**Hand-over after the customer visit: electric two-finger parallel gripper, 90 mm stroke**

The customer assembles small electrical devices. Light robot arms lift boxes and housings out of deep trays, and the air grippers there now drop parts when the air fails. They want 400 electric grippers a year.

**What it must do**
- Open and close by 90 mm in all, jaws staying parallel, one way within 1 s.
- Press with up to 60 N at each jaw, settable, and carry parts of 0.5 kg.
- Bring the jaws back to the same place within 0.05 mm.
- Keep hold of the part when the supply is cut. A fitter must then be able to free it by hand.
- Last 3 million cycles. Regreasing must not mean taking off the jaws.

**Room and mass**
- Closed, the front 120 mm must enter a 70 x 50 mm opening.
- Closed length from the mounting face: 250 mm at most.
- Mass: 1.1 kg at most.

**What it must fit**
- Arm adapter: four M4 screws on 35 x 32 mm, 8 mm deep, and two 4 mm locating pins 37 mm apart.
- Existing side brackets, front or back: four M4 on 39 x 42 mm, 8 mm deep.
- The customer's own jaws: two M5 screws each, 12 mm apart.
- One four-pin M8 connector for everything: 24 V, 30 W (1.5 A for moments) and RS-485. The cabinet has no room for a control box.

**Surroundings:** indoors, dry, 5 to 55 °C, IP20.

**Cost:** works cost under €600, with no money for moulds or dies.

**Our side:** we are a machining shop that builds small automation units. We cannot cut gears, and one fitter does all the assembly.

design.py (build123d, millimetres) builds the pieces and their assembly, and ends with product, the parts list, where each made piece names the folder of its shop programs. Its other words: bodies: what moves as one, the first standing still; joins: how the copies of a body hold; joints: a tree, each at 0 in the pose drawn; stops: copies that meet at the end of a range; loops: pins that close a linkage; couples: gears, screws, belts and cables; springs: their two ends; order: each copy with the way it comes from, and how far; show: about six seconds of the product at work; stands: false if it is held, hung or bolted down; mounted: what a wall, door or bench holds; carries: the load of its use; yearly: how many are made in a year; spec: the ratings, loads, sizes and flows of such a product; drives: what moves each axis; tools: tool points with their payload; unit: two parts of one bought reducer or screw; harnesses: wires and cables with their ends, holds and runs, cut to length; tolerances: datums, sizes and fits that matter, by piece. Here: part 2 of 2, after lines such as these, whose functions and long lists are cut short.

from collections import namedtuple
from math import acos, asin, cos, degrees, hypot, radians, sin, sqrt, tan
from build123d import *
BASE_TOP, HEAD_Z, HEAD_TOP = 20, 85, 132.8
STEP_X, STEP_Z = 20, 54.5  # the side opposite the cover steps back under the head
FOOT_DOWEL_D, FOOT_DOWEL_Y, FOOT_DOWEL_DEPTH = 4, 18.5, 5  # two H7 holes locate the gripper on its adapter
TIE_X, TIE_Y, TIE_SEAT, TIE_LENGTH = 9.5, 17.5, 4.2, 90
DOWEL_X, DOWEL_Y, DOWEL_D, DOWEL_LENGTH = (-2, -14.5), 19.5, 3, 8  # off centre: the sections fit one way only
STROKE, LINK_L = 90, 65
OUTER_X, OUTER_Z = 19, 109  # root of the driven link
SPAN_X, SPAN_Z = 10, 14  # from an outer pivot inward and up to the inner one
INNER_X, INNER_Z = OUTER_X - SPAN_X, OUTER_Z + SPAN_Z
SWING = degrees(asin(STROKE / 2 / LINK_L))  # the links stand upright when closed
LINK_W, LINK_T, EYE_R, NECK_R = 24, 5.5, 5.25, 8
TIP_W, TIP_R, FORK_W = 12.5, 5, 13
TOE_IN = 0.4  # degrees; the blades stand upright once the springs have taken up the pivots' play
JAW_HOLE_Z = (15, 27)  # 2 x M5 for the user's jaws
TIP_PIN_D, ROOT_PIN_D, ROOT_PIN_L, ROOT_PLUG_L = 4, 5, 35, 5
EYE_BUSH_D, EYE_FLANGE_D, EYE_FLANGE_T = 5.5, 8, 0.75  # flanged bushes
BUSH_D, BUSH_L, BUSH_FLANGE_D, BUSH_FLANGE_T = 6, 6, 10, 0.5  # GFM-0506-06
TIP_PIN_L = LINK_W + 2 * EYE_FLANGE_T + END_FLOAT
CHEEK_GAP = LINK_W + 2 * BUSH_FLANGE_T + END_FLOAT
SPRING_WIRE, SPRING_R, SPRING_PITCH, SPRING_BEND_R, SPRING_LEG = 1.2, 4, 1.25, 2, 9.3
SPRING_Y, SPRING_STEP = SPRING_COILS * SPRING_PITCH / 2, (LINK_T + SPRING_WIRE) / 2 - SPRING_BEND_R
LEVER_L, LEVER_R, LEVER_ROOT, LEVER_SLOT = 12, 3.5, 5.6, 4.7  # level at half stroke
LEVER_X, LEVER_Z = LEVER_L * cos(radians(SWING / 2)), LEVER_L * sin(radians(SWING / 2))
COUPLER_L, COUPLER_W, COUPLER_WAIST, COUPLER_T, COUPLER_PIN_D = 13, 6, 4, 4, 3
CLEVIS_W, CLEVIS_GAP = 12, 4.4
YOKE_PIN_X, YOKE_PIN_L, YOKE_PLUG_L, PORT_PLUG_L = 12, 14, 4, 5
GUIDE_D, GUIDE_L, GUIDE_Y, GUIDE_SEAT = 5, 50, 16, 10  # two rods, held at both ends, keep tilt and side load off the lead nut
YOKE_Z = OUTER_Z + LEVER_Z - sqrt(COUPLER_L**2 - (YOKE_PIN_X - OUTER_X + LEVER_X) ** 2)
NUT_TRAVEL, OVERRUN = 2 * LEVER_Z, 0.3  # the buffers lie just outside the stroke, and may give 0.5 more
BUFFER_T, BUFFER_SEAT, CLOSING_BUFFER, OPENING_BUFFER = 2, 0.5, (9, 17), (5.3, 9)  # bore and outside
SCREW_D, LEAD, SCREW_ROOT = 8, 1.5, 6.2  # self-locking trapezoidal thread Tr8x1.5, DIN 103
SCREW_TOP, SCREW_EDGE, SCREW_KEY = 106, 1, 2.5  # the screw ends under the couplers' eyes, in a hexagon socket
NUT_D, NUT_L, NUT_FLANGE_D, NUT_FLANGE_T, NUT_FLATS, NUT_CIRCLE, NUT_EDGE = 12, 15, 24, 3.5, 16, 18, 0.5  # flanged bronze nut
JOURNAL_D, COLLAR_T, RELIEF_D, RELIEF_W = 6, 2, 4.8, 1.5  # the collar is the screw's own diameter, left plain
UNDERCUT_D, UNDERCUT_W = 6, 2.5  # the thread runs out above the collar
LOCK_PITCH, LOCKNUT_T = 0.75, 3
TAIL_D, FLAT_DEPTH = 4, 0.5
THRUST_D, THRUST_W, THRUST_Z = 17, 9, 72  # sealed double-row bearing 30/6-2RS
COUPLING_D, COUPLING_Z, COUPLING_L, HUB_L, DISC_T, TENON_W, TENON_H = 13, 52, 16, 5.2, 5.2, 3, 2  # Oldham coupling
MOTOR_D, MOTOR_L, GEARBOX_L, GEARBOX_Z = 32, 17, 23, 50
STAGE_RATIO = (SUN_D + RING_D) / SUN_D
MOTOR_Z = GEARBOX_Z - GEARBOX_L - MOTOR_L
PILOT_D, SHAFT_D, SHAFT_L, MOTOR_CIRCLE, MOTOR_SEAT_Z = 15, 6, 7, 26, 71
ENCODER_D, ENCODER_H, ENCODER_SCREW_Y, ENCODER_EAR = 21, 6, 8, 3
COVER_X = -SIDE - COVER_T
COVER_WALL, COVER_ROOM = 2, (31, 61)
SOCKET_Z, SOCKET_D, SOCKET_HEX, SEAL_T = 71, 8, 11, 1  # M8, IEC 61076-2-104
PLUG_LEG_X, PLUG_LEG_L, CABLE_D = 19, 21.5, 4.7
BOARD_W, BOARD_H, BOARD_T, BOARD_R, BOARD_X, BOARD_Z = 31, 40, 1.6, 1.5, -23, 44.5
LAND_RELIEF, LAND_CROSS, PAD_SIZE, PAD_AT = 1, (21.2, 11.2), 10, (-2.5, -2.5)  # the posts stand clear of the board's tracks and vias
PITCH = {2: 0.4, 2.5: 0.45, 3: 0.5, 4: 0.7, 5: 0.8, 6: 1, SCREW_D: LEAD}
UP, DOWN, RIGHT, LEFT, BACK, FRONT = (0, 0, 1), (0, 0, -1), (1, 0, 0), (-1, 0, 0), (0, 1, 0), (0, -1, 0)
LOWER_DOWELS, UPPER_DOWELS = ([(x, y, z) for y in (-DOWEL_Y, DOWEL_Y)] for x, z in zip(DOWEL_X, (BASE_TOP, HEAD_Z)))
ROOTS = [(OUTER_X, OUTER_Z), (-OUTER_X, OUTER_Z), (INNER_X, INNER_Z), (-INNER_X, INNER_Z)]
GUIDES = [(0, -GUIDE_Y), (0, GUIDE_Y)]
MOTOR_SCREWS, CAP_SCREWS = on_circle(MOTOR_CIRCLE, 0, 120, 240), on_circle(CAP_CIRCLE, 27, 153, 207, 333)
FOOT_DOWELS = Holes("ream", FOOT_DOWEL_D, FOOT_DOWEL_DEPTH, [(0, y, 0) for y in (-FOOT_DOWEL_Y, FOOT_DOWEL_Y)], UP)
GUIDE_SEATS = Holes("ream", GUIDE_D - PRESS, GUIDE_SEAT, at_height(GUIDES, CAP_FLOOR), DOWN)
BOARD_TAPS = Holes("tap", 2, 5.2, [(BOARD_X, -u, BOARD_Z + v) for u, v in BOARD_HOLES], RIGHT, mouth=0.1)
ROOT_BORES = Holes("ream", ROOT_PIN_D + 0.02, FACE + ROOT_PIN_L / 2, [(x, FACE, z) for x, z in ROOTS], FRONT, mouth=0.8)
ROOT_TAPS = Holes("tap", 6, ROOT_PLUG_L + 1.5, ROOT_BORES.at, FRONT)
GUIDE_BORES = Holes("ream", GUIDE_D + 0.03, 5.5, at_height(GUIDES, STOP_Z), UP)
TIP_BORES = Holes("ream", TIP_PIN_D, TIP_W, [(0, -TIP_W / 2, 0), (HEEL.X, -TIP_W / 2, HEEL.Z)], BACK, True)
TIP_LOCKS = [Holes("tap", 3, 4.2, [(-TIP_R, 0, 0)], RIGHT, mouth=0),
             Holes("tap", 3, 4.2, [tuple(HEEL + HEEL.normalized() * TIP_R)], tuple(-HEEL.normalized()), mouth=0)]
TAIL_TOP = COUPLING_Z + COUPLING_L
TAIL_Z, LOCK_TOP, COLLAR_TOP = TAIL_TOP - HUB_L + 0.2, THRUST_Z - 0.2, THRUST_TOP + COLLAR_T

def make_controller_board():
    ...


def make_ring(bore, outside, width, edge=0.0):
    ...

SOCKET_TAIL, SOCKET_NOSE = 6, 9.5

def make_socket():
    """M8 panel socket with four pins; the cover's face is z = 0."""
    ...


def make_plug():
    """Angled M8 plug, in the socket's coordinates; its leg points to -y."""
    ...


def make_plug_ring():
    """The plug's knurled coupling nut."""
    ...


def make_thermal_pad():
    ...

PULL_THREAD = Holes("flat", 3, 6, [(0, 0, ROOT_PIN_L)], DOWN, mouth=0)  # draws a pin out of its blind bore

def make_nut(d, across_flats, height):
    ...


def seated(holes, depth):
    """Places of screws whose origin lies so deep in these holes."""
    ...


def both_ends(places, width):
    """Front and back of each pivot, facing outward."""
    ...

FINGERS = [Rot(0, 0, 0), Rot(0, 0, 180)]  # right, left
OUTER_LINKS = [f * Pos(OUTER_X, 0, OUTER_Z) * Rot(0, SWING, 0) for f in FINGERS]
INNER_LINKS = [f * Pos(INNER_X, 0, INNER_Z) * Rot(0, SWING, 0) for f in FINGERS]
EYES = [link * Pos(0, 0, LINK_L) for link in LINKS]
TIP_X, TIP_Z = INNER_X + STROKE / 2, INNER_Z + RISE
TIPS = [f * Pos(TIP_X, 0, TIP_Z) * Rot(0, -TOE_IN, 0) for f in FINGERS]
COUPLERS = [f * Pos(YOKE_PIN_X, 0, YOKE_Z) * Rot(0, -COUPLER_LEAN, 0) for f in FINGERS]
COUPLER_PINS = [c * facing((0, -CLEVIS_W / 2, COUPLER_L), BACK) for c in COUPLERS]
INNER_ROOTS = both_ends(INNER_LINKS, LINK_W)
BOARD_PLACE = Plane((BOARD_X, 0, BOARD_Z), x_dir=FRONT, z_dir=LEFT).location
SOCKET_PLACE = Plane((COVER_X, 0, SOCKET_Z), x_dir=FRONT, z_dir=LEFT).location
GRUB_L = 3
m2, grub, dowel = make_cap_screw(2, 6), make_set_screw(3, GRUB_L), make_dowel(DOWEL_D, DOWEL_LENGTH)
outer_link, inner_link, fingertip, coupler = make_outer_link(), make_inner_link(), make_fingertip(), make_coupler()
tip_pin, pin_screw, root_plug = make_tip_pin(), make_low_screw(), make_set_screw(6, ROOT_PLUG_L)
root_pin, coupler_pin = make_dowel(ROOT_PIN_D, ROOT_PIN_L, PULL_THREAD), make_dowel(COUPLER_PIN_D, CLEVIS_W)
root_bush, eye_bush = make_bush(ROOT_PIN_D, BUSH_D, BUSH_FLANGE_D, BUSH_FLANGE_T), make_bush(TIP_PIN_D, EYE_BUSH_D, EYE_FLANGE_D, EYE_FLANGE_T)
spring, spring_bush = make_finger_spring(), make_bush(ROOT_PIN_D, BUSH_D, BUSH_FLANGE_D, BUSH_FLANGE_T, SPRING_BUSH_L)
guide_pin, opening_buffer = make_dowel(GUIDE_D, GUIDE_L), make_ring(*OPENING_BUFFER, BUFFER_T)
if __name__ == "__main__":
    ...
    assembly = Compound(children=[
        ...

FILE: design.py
        *[place * coupler for place in COUPLERS],  # Coupler
        *[place * coupler_pin for place in COUPLER_PINS],  # Coupler pin
        *[place * guide_pin for place in seated(GUIDE_SEATS, GUIDE_SEAT)],  # Guide pin
        *[place * outer_link for place in OUTER_LINKS],  # Outer link
        *[place * inner_link for place in INNER_LINKS],  # Inner link
        *[f * Pos(INNER_X, 0, INNER_Z) * spring for f in FINGERS],  # Finger spring
        *[place * root_bush for place in both_ends(OUTER_LINKS, LINK_W) + INNER_ROOTS[::2]],  # Root bush
        *[place * spring_bush for place in INNER_ROOTS[1::2]],  # Long root bush
        *[place * root_pin for place in seated(ROOT_BORES, ROOT_BORES.depth)],  # Root pin
        *[place * root_plug for place in seated(ROOT_TAPS, 0)],  # Root set screw
        *[place * fingertip for place in TIPS],  # Fingertip
        *[eye * Rot(90, 0, 0) * tip_pin for eye in EYES],  # Tip pin
        *[tip * seated(lock, 0)[0] * grub for lock in TIP_LOCKS[::-1] for tip in TIPS],  # Tip set screw
        *[place * eye_bush for place in both_ends(EYES, LINK_W)],  # Eye bush
        *[place * pin_screw for place in both_ends(EYES, TIP_PIN_L)],  # Pin screw
        BOARD_PLACE * make_controller_board(),  # Controller board-1
        BOARD_PLACE * Pos(*PAD_AT, -LAND_RELIEF) * make_thermal_pad(),  # Thermal pad-1
        *[place * m2 for place in seated(BOARD_TAPS, -BOARD_T)],  # Board screw
        SOCKET_PLACE * make_socket(),  # Socket-1
        SOCKET_PLACE * make_ring(SOCKET_D, 12, SEAL_T + 0.2),  # Socket washer-1
        SOCKET_PLACE * Pos(0, 0, -COVER_WALL - 2.5) * make_nut(SOCKET_D, 10, 2.5),  # Socket nut-1
        SOCKET_PLACE * make_plug(),  # Plug-1
        SOCKET_PLACE * make_plug_ring(),  # Plug ring-1
    ])


# ---------------------------------------------------------------- product
def copies(name, *numbers):
    return [f"{name}-{n}" for n in numbers]


def made(folder, material, finish, **more):
    return {"folder": folder, "material": material, "finish": finish, **more}


def thread(male, d, pitch, z0, z1, x=0, y=0):
    return {"male": male, "d": d, "pitch": pitch, "from": [x, y, z0], "to": [x, y, z1]}


def put(names, way=None, travel=20):
    return {"put": names, "from": list(way), "travel": travel} if way else {"put": names}


def pair(n):
    """The numbers of the front and back copies on link or pivot n."""
    return 2 * n - 1, 2 * n


def bushes(n):
    """Root and eye bush at the front of link n, then those at its back."""
    roots = copies("Root bush", *pair(n)) if n <= 2 else [f"Root bush-{n + 2}", f"Long root bush-{n - 2}"]
    return [name for side in zip(roots, copies("Eye bush", *pair(n))) for name in side]


def bush_steps(n, sign):
    """The bushes are pressed into a link from both sides."""
    return [put(bushes(n)[:2], (0, -sign, 0)), put(bushes(n)[2:], (0, sign, 0))]


def tip_pin_steps(n, sign, lock):
    front, back, way = (0, -sign, 0), (0, sign, 0), Vector(lock.way).rotate(Axis.Y, -TOE_IN)
    return [put([f"Tip pin-{n}"], front, 30), put([f"Tip set screw-{n}"], (-sign * way.X, 0, -way.Z), 8),
            *[put([f"Pin screw-{k}"], way) for k, way in zip(pair(n), (front, back))]]


def root_pin_steps(n):
    return [put([f"Root pin-{n}"], BACK, 45), put([f"Root set screw-{n}"], BACK)]


GEARMOTOR = f"flat inner-rotor brushless DC motor 32x17, 3 ohm winding for 24 V PWM, 28 mNm at 1.25 A, 10000 rpm unloaded, with two-stage planetary gearbox {STAGE_RATIO**2:.0f}:1"
THRUST_BEARING = "sealed double-row angular contact ball bearing 30/6-2RS 6x17x9"
CORDSET = "M8 4-pin angled cable plug, 30 V 4 A"
SIDES = [("right", 1, 1), ("left", 2, -1)]
NUT_RANGE = [-NUT_TRAVEL - OVERRUN, OVERRUN]
LINK_RANGE = [-SWING - degrees(OVERRUN / LEVER_L), degrees(OVERRUN / LEVER_L)]
HARD_PIN = {"material": "bearing steel 100Cr6", "finish": "steel"}
PAYLOAD, GRIP_FORCE = 0.5, 60  # kg, N at each jaw
NUT_FORCE = round(1.1 * 2 * GRIP_FORCE * LINK_L / LEVER_L)  # greatest when closed, with the pivots' friction and the springs
SCREW_TORQUE, SCREW_PEAK = 0.51, 0.61  # N m behind the gearbox, at 1.25 and 1.5 A
NUT_SPEED = 10  # mm a second
GRIP_X, _, GRIP_Z = (TIPS[0] * Pos(-TIP_R, 0, sum(JAW_HOLE_Z) / 2)).position
LEG_TIP = Pos(-SPRING_STEP - SPRING_BEND_R, -SPRING_Y, SPRING_LEG)
SCREW_CLOSED = 360 * NUT_TRAVEL / LEAD

bodies = {
    "frame": ["Base-1"],
    "rotor": ["Motor rotor-1", "Encoder magnet-1"],
    "first carrier": ["Gearbox first carrier-1"],
    "screw": ["Gearbox carrier-1", "Motor coupling hub-1", "Coupling disc-1", "Screw coupling hub-1", *copies("Coupling set screw", 1, 2),
              "Lead screw-1", "Locknut-1", "Screw bearing inner ring-1"],
    "yoke": ["Yoke-1", "Lead nut-1", *copies("Yoke screw", 1, 2, 3, 4), *copies("Yoke pin", 1, 2), *copies("Yoke set screw", 1, 2), *copies("Opening buffer", 1, 2)],
}
joints = [
    {"name": "screw", "type": "hinge", "on": "frame", "moves": "screw", "at": [0, 0, THRUST_Z + THRUST_W / 2], "axis": UP, "range": [-360 * z / LEAD for z in NUT_RANGE[::-1]]},
    {"name": "rotor", "type": "hinge", "on": "frame", "moves": "rotor", "at": [0, 0, MOTOR_Z + MOTOR_L / 2], "axis": UP},
    {"name": "first carrier", "type": "hinge", "on": "frame", "moves": "first carrier", "at": [0, 0, MOTOR_Z + MOTOR_L], "axis": UP},
    {"name": "nut", "type": "slide", "on": "frame", "moves": "yoke", "at": [0, 0, YOKE_Z], "axis": UP, "range": NUT_RANGE},
]
loops, springs, outer_steps, finger_steps = [], [], [], []
for side, n, sign in SIDES:
    outer, inner, tip, rod = (f"{side} {part}" for part in ("outer link", "inner link", "fingertip", "coupler"))
    pins, front, outward = (*pair(n), *pair(n + 2)), (0, -sign, 0), (sign, 0, 0)
    bodies[rod] = [f"Coupler-{n}"]
    bodies[outer] = [f"Outer link-{n}", *bushes(n), f"Coupler pin-{n}"]
    bodies[inner] = [f"Inner link-{n}", *bushes(n + 2)]
    bodies[tip] = [f"Fingertip-{n}", *copies("Tip pin", n, n + 2), *copies("Tip set screw", n, n + 2), *copies("Pin screw", *pins)]
    hinge = {"type": "hinge", "axis": [0, sign, 0]}
    joints += [
        {"name": outer, "on": "frame", "moves": outer, "at": [sign * OUTER_X, 0, OUTER_Z], "range": LINK_RANGE, **hinge},
        {"name": inner, "on": "frame", "moves": inner, "at": [sign * INNER_X, 0, INNER_Z], "range": LINK_RANGE, **hinge},
        {"name": tip, "on": outer, "moves": tip, "at": [sign * (TIP_X + SPAN_X), 0, TIP_Z - SPAN_Z], "range": [-a for a in LINK_RANGE[::-1]], **hinge},
        {"name": rod, "on": "yoke", "moves": rod, "at": [sign * YOKE_PIN_X, 0, YOKE_Z], **hinge},  # no range: its loop keeps it to 5 degrees
    ]
    loops += [{"between": [inner, tip], "at": [sign * TIP_X, 0, TIP_Z], "axis": BACK},
              {"between": [rod, outer], "at": [sign * (OUTER_X - LEVER_X), 0, OUTER_Z + LEVER_Z], "axis": BACK}]
    springs += [{"copy": f"Finger spring-{n}", "from": ["frame", [sign * (INNER_X - SPRING_R), sign * SPRING_Y, INNER_Z + SPRING_LEG]],
                 "to": [inner, list((INNER_LINKS[n - 1] * LEG_TIP).position)]}]
    # Each link enters alone through the cheeks' lead-in. The coupler hangs from its lever and slides down the yoke's ramp.
    outer_steps += [
        {"group": outer, "steps": [put([f"Outer link-{n}"]), *bush_steps(n, sign), put([f"Coupler-{n}"], (-sign, 0, 0)), put([f"Coupler pin-{n}"], front)]},
        {"put": [f"@{outer}"], "path": [[0, 0, 15], [-sign * 8, 0, 3], [0, 0, 30]]}, *root_pin_steps(n),
        *[put([f"{name}-{n}"], BACK, 35) for name in ("Yoke pin", "Yoke set screw", "Port set screw")],
    ]
    # The spring is captive on its bush; the crown strip winds it up as the link goes down.
    finger_steps += [
        {"group": inner, "steps": [put([f"Inner link-{n}"]), put([f"Finger spring-{n}"], (-sign, 0, 0)), *bush_steps(n + 2, sign)[::-1]]},
        {"put": [f"@{inner}"], "path": [[sign * 4, 0, 20]]}, *root_pin_steps(n + 2),
        put([f"Fingertip-{n}"], outward, 30), *tip_pin_steps(n, sign, TIP_LOCKS[1]), *tip_pin_steps(n + 2, sign, TIP_LOCKS[0]),
    ]

# Supply: 24 V, 1.25 A (1.5 A at peak) comes from the robot's fused supply through the M8 plug; its emergency stop cuts this.
# On the board, 24 V passes fuse and reverse diode to the three-phase bridge (2.5 A), which drives the motor through J2.
# 3.3 V, 0.1 A from the step-down regulator feeds microcontroller and RS-485 transceiver, and the encoder through J3.
# After power-up the drive finds a buffer at a tenth of its speed and a third of its current; from then on it stops short of both.
# It slows the motor with the current out of phase, so that the winding takes the rotor's energy and the rail does not rise.
# When the current shows that the jaws have met the work, it stops the motor, then squeezes with the current of the set force.
M8_NETS = [("VIN", "brown", 1.25), ("RS485_B", "white", 0.06), ("GND", "blue", 1.25), ("RS485_A", "black", 0.06)]
PHASES = [("U", "yellow"), ("V", "green"), ("W", "blue")]
ENCODER_NETS = [("GND", "black"), ("ENC_Z", "yellow"), ("ENC_ANGLE", "orange"), ("ENC_A", "green"), ("ENC_B", "white"), ("+3V3", "red")]
PLUG_X = COVER_X - PLUG_LEG_X
harnesses = [
    {"name": "Motor leads", "after": "Board screw-1",
     "ends": {"motor": {"on": "Motor stator-1", "by": "lead", "at": [-MOTOR_D / 2, 3, MOTOR_Z + 5], "out": LEFT, "row": BACK, "pitch": 1.2},
              "board": {"board": "Controller board-1", "ref": "J2"}},
     "runs": [["motor", 18, "board"]],
     "wires": [[net, f"motor.{n + 1}", f"board.{n + 1}", f"AWG26 PTFE {colour}", 1.25] for n, (net, colour) in enumerate(PHASES)]},
    {"name": "Encoder leads", "after": "Board screw-1",
     "ends": {"encoder": {"on": "Encoder-1", "by": "lead", "at": [-9.7, -4, MOTOR_Z - ENCODER_H / 2], "out": LEFT, "row": BACK, "pitch": 0.8},
              "board": {"board": "Controller board-1", "ref": "J3"}},
     "runs": [["encoder", 29, "board"]],
     "wires": [[net, f"encoder.{n + 1}", f"board.{n + 1}", f"AWG30 PTFE {colour}", 0.02] for n, (net, colour) in enumerate(ENCODER_NETS)]},
    {"name": "Socket leads", "after": "Board screw-1",
     "ends": {"socket": {"on": "Socket-1", "by": "solder", "at": [COVER_X + SOCKET_TAIL, 0, SOCKET_Z], "out": RIGHT, "row": UP, "pitch": 1.3},
              "board": {"board": "Controller board-1", "ref": "J1"}},
     "runs": [["board", 65, [-23, 11, 74], [-20, 0, 75], [-21, -12, 72], [-21, -9, 63], [-20, -2, 67], "socket"]],
     "wires": [[net, f"socket.{n + 1}", f"board.{n + 1}", f"AWG26 PTFE {colour}", amps] for n, (net, colour, amps) in enumerate(M8_NETS)]},
    # The cable is moulded into the plug and runs on to the robot; only its first stretch is here
    {"name": "Supply cable",
     "ends": {"plug": {"on": "Socket-1", "drawn": "Plug-1", "by": "M8 4", "at": [PLUG_X, 0, SOCKET_Z - PLUG_LEG_L], "out": DOWN},
              "robot": {"by": "open", "at": [-100, -70, CABLE_D / 2], "out": [0.55, 0.83, 0]}},
     "runs": [["plug", 114.5, [-54, -2, 31], [-61, -11, 15], [-76, -33, 4.5], "robot"]],
     "cables": [{"kind": "4x0.25 twisted pair cable, grey", "d": CABLE_D, "from": "plug", "to": "robot",
                 "cores": [[net, str(n + 1), str(n + 1), colour, amps] for n, (net, colour, amps) in enumerate(M8_NETS)]}]},
]

product = {
    "name": "Electric two-finger parallel gripper, 90 mm stroke",
    "yearly": 400,
    "pieces": {
        "Base": made("base", "aluminium 6061-T6", "anodised aluminium"),
        "Middle housing": made("middle_housing", "aluminium 6061-T6", "anodised aluminium"),
        "Head": made("head", "aluminium 6061-T6", "anodised aluminium"),
        "Side cover": made("side_cover", "aluminium 6061-T6", "anodised aluminium"),
        "Crown strip": made("crown_strip", "aluminium 6061-T6", "black anodised aluminium"),
        "Outer link": made("outer_link", "aluminium 7075-T6", "anodised aluminium"),
        "Inner link": made("inner_link", "aluminium 7075-T6", "anodised aluminium"),
        "Fingertip": made("fingertip", "aluminium 7075-T6", "anodised aluminium"),
        "Tip pin": made("tip_pin", "alloy steel 42CrMo4", "blackened steel"),
        "Coupler": made("coupler", "phosphor bronze", "bronze"),
        "Yoke": made("yoke", "phosphor bronze", "bronze"),
        "Lead screw": made("lead_screw", "alloy steel 42CrMo4", "blackened steel",
                           threads=[thread(True, SCREW_D, LEAD, SCREW_TOP, COLLAR_TOP + UNDERCUT_W), thread(True, JOURNAL_D, LOCK_PITCH, TAIL_TOP, LOCK_TOP)]),
        "Lead nut": made("lead_nut", "phosphor bronze", "bronze", threads=[thread(False, SCREW_D, LEAD, NUT_L, 0)]),  # runs in lithium grease
        "Finger spring": made("finger_spring", "spring steel", "blackened steel"),
        "Bearing cap": made("bearing_cap", "aluminium 7075-T6", "aluminium"),
        "Controller board": made("controller_board", "FR4", "green plastic"),
        "Motor stator": {"bought": GEARMOTOR, "material": "steel", "finish": "black paint", "grams": 46,
                         "threads": [thread(False, 2, PITCH[2], 0, 4, y=y) for y in (-ENCODER_SCREW_Y, ENCODER_SCREW_Y)]},
        "Motor rotor": {"bought": GEARMOTOR, "material": "steel", "finish": "steel", "grams": 10},
        "Gearbox case": {"bought": GEARMOTOR, "material": "steel", "finish": "steel", "grams": 96,
                         "threads": [thread(False, 3, PITCH[3], 0, -5, x, y) for x, y in MOTOR_SCREWS]},
        "Gearbox first carrier": {"bought": GEARMOTOR, "material": "steel", "finish": "steel", "grams": 9},
        "Gearbox carrier": {"bought": GEARMOTOR, "material": "steel", "finish": "steel", "grams": 17},
        **{f"{end} coupling hub": {"bought": f"Oldham coupling hub {COUPLING_D} mm, bore {bore}", "material": "aluminium 7075-T6", "finish": "aluminium", "grams": 1.6,
                                   "threads": [{"male": False, "d": 3, "pitch": PITCH[3], "from": [-COUPLING_D / 2, 0, HUB_L / 2], "to": [FLAT_DEPTH - bore / 2, 0, HUB_L / 2]}]}
           for end, bore in (("Motor", SHAFT_D), ("Screw", TAIL_D))},
        "Coupling disc": {"bought": f"Oldham coupling disc {COUPLING_D} mm, PEEK, 0.8 Nm", "material": "PEEK", "finish": "beige plastic", "grams": 0.7},
        **{f"{end} buffer": {"bought": f"self-adhesive polyurethane buffer washer {bore}x{outside}x{BUFFER_T}, 95 Shore A", "material": "TPU", "finish": "yellow rubber", "grams": grams}
           for end, (bore, outside), grams in (("Closing", CLOSING_BUFFER, 0.4), ("Opening", OPENING_BUFFER, 0.1))},
        "Encoder": {"bought": "magnetic encoder 21 mm, 3.3 V, 1024 lines ABZ and PWM angle, with leads", "material": "PBT-GF30", "finish": "black plastic", "grams": 4},
        "Encoder magnet": {"bought": "diametric ring magnet 7x3x3", "material": "NdFeB", "finish": "nickel", "grams": 0.7},
        "Screw bearing outer ring": {"bought": THRUST_BEARING, "material": "bearing steel 100Cr6", "finish": "steel", "grams": 7},
        "Screw bearing inner ring": {"bought": THRUST_BEARING, "material": "bearing steel 100Cr6", "finish": "steel", "grams": 3},
        "Eye bush": {"bought": f"flanged polymer plain bush {TIP_PIN_D}x{EYE_BUSH_D}x{BUSH_L}, flange {EYE_FLANGE_D}", "material": "PA6-GF30", "finish": "dark grey plastic", "grams": 0.15},
        "Root bush": {"bought": "flanged polymer plain bush GFM-0506-06", "material": "PA6-GF30", "finish": "dark grey plastic", "grams": 0.1},
        "Long root bush": {"bought": "flanged polymer plain bush GFM-0506-15", "material": "PA6-GF30", "finish": "dark grey plastic", "grams": 0.2},
        "Thermal pad": {"bought": "self-adhesive thermal gap pad 10x10x1.2, 3 W/mK", "material": "silicone", "finish": "blue rubber", "grams": 0.3},
        "Socket": {"bought": "M8 4-pin panel socket, front mounting, hexagon flange and D-flat, 30 V 4 A", "material": "brass", "finish": "nickel", "grams": 4,
                   "threads": [thread(True, SOCKET_D, 0.5, 0, -SOCKET_TAIL), thread(True, SOCKET_D, 1, SOCKET_NOSE, 2.6)]},
        "Socket washer": {"bought": "flat sealing washer 8x12x1.2 NBR", "material": "rubber NBR", "finish": "black rubber", "grams": 0.1},
        "Socket nut": {"bought": "panel nut M8x0.5, 10 across flats", "material": "brass", "finish": "nickel", "grams": 0.7,
                       "threads": [thread(False, SOCKET_D, 0.5, 0, 2.5)]},
        "Plug": {"bought": CORDSET, "material": "PA6", "finish": "black plastic", "grams": 4},  # polyurethane over a polyamide insert
        "Plug ring": {"bought": CORDSET, "material": "brass", "finish": "nickel", "grams": 1.8, "threads": [thread(False, SOCKET_D, 1, 3.4, SOCKET_NOSE)]},
        # The locknut, and every screw but those of encoder and board, is set with thread lock.
        "Tie screw": {"bought": f"ISO4762 M4x{TIE_LENGTH}"},
        "Motor screw": {"bought": "ISO4762 M3x25"},
        "Yoke screw": {"bought": "ISO4762 M3x10"},
        **{f"{use} screw": {"bought": "ISO4762 M2x6"} for use in ("Cover", "Crown", "Encoder", "Board")},
        "Bearing cap screw": {"bought": "ISO10642 M2.5x10"},
        "Pin screw": {"bought": "extra-low head socket screw M2.5x5, A2", "material": "stainless steel 304", "finish": "stainless steel", "grams": 0.25,
                      "threads": [thread(True, 2.5, PITCH[2.5], 0, -5)]},
        "Coupling set screw": {"bought": f"ISO4026 M3x{GRUB_L}"},
        "Tip set screw": {"bought": f"ISO4026 M3x{GRUB_L}", "finish": "blackened steel"},
        "Root set screw": {"bought": f"ISO4026 M6x{ROOT_PLUG_L}"},
        "Yoke set screw": {"bought": f"ISO4026 M4x{YOKE_PLUG_L}"},
        **{f"{use} set screw": {"bought": f"ISO4026 M5x{PORT_PLUG_L}"} for use in ("Port", "Grease")},
        "Locknut": {"bought": f"ISO4035 M6x{LOCK_PITCH}"},
        "Dowel": {"bought": f"ISO2338 {DOWEL_D}x{DOWEL_LENGTH}"},
        "Coupler pin": {"bought": f"hardened ground dowel pin {COUPLER_PIN_D}x{CLEVIS_W} m6, ISO 8734", "grams": 0.66, **HARD_PIN},
        "Yoke pin": {"bought": f"hardened ground dowel pin {COUPLER_PIN_D}x{YOKE_PIN_L} m6, ISO 8734", "grams": 0.77, **HARD_PIN},
        "Guide pin": {"bought": f"hardened ground dowel pin {GUIDE_D}x{GUIDE_L} h6", "grams": 7.7, **HARD_PIN},
        "Root pin": {"bought": f"hardened ground pull-out dowel pin {ROOT_PIN_D}x{ROOT_PIN_L} h7, tapped M3", "grams": 5, **HARD_PIN,
                     "threads": [thread(False, PULL_THREAD.d, PITCH[3], ROOT_PIN_L, ROOT_PIN_L - PULL_THREAD.depth)]},
    },
    "bodies": bodies,
    "joins": [
        ["Encoder magnet-1", "Motor rotor-1", "glue"],
        ["Thermal pad-1", "Middle housing-1", "glue"],  # by its own adhesive face
        ["Closing buffer-1", "Bearing cap-1", "glue"],  # likewise, and captive on the screw
        *[[name, "Yoke-1", "glue"] for name in copies("Opening buffer", 1, 2)],  # likewise, and captive on the guide pins
        *[[name, "Middle housing-1", "press"] for name in copies("Dowel", 1, 2, 3, 4) + copies("Guide pin", 1, 2)],
        *[[name, parts[0], "press"] for body, parts in bodies.items() if body.endswith("link") for name in parts[1:]],
    ],
    "joints": joints,
    "loops": loops,
    "springs": springs,
    "couples": [
        {"follows": "first carrier", "drive": "screw", "ratio": STAGE_RATIO, "between": ["Gearbox first carrier-1", "Gearbox carrier-1"], "unit": True},
        {"follows": "rotor", "drive": "first carrier", "ratio": STAGE_RATIO, "between": ["Motor rotor-1", "Gearbox first carrier-1"], "unit": True},
        {"follows": "nut", "drive": "screw", "ratio": -LEAD / 360, "between": ["Lead nut-1", "Lead screw-1"]},
    ],
    "stops": [
        {"joint": "nut", "at": NUT_RANGE[0], "between": ["Lead nut-1", "Closing buffer-1"]},
        {"joint": "nut", "at": NUT_RANGE[1], "between": ["Opening buffer-1", "Head-1"]},
    ],
    "drives": [{"joint": "screw", "by": ["Motor stator-1", "Motor rotor-1"], "rated": SCREW_TORQUE, "peak": SCREW_PEAK, "speed": 360 * NUT_SPEED / LEAD}],
    "tools": [{"on": "Fingertip-1", "at": [GRIP_X, 0, GRIP_Z], "payload_kg": PAYLOAD}],

    "order": [
        put(["Middle housing-1"]),
        put(copies("Dowel", 1, 2), DOWN), put(copies("Dowel", 3, 4), UP),
        {"group": "motor", "steps": [
            put(["Motor stator-1", "Motor rotor-1", "Gearbox case-1", "Gearbox first carrier-1", "Gearbox carrier-1"]),
            put(["Encoder magnet-1"], DOWN), put(["Encoder-1"], DOWN), put(copies("Encoder screw", 1, 2), DOWN),
            put(["Motor coupling hub-1"], UP), put(["Coupling set screw-1"], LEFT), put(["Coupling disc-1"], UP)]},
        put(["@motor"], DOWN, 55), put(copies("Motor screw", 1, 2, 3), UP, 45),
        {"group": "spindle", "steps": [
            put(["Lead screw-1"]), put(["Lead nut-1"], UP),
            {"group": "cap", "steps": [put(["Bearing cap-1"]), put(["Closing buffer-1"], UP)]}, put(["@cap"], DOWN, 30),
            put(["Screw bearing outer ring-1", "Screw bearing inner ring-1"], DOWN, 30), put(["Locknut-1"], DOWN),
            put(["Screw coupling hub-1"], DOWN), put(["Coupling set screw-2"], LEFT)]},
        put(copies("Guide pin", 1, 2), UP), put(["@spindle"], UP, 60), put(copies("Bearing cap screw", 1, 2, 3, 4), UP, 50),
        put(["Yoke-1"], UP, 30), put(copies("Yoke screw", 1, 2, 3, 4), UP, 30), put(copies("Opening buffer", 1, 2), UP),
        put(["Head-1"], UP, 40),
        put(["Base-1"], DOWN, 25), put(copies("Tie screw", 1, 2, 3, 4), DOWN, 100),
        *outer_steps,
        put(["Crown strip-1"], UP), put(copies("Crown screw", 1, 2), UP), put(["Grease set screw-1"], UP),
        *finger_steps,
        put(["Thermal pad-1"], LEFT), put(["Controller board-1"], LEFT), put(copies("Board screw", 1, 2, 3, 4), LEFT),
        {"group": "cover", "steps": [put(["Side cover-1"]), put(["Socket washer-1"], LEFT), put(["Socket-1"], LEFT), put(["Socket nut-1"], RIGHT)]},
        put(["@cover"], LEFT), put(copies("Cover screw", 1, 2, 3, 4), LEFT),
        put(["Plug-1", "Plug ring-1"], LEFT),
    ],
    "harnesses": harnesses,
    "show": [
        {"move": {"screw": SCREW_CLOSED}, "seconds": 1.5},
        {"move": {"screw": 0}, "seconds": 1.5},
        {"move": {"screw": 0.6 * SCREW_CLOSED}, "seconds": 1.5},
        {"move": {"screw": 0}, "seconds": 1.5},
    ],
    "stands": False,
    "mounted": ["Base-1"],
    "carries": [{"on": copies("Fingertip", 1, 2), "newtons": 10 * PAYLOAD}],
    "spec": {
        "size": [138.5, 45, 202.7], "grams": 925, "volts": 24, "watts": 30, "ip": 20, "celsius": [5, 55], "ambient": 55,
        "mates": [["Base-1", "M4"], ["Fingertip-1", "M5"], ["Fingertip-2", "M5"]],
        "loads": [{"on": f"Fingertip-{n}", "newtons": GRIP_FORCE, "way": [sign, 0, 0], "at": [sign * GRIP_X, 0, GRIP_Z]} for _, n, sign in SIDES],
        "work": [{"drive": "screw", "by": "motor", "out": "nut", "travel": NUT_TRAVEL, "newtons": NUT_FORCE, "rated": 1000 * SCREW_TORQUE}],
    },
    "tolerances": {
        "Base": {"general": "ISO 2768-mK", "features": [{"at": [x, y, FOOT_DOWEL_DEPTH / 2], "size": "H7", "position": 0.03} for x, y, _ in FOOT_DOWELS.at]},
        "Middle housing": {"general": "ISO 2768-mK", "datums": [[-STEP_X, 0, HEAD_Z], [0, THRUST_D / 2, THRUST_Z + 3]],
                           "features": [{"at": [0, THRUST_D / 2, THRUST_Z + 3], "size": "H7", "ra": 0.8},
                                        {"at": [0, PILOT_D / 2, GEARBOX_Z + 1], "size": "H7", "position": 0.02}]
                           + [{"at": [x, y, z - 2], "position": 0.02} for x, y, z in GUIDE_SEATS.at + UPPER_DOWELS]},
        "Head": {"general": "ISO 2768-mK", "features": [{"at": [x, -CHEEK_GAP / 2 - 2, z], "size": "H7", "position": 0.03} for x, z in ROOTS]
                 + [{"at": [x, y, z + 2], "position": 0.02} for x, y, z in GUIDE_BORES.at + UPPER_DOWELS]
                 + [{"at": [OUTER_X, s * CHEEK_GAP / 2, INNER_Z], "place": 0.05} for s in (-1, 1)]},
        "Yoke": {"general": "ISO 2768-fH", "features": [{"at": [x, y, 0], "position": 0.02} for x, y in GUIDES]},
        **{link: {"general": "ISO 2768-mK", "features": [{"at": [0, LINK_W / 2 - 2, z], "size": "H7", "position": 0.02} for z in (0, LINK_L)]
                  + [{"at": [0, s * LINK_W / 2, LINK_L / 2], "place": 0.05} for s in (-1, 1)]} for link in ("Outer link", "Inner link")},
        "Fingertip": {"general": "ISO 2768-fH", "features": [{"at": [x, TIP_W / 4, z], "size": "H7", "position": 0.02} for x, _, z in TIP_BORES.at]},
        "Tip pin": {"general": "ISO 2768-fH"},
        "Lead screw": {"general": "ISO 2768-fH", "features": [{"at": [0, JOURNAL_D / 2, THRUST_Z + THRUST_W / 2], "size": "h6", "ra": 0.8}]},
    },
}
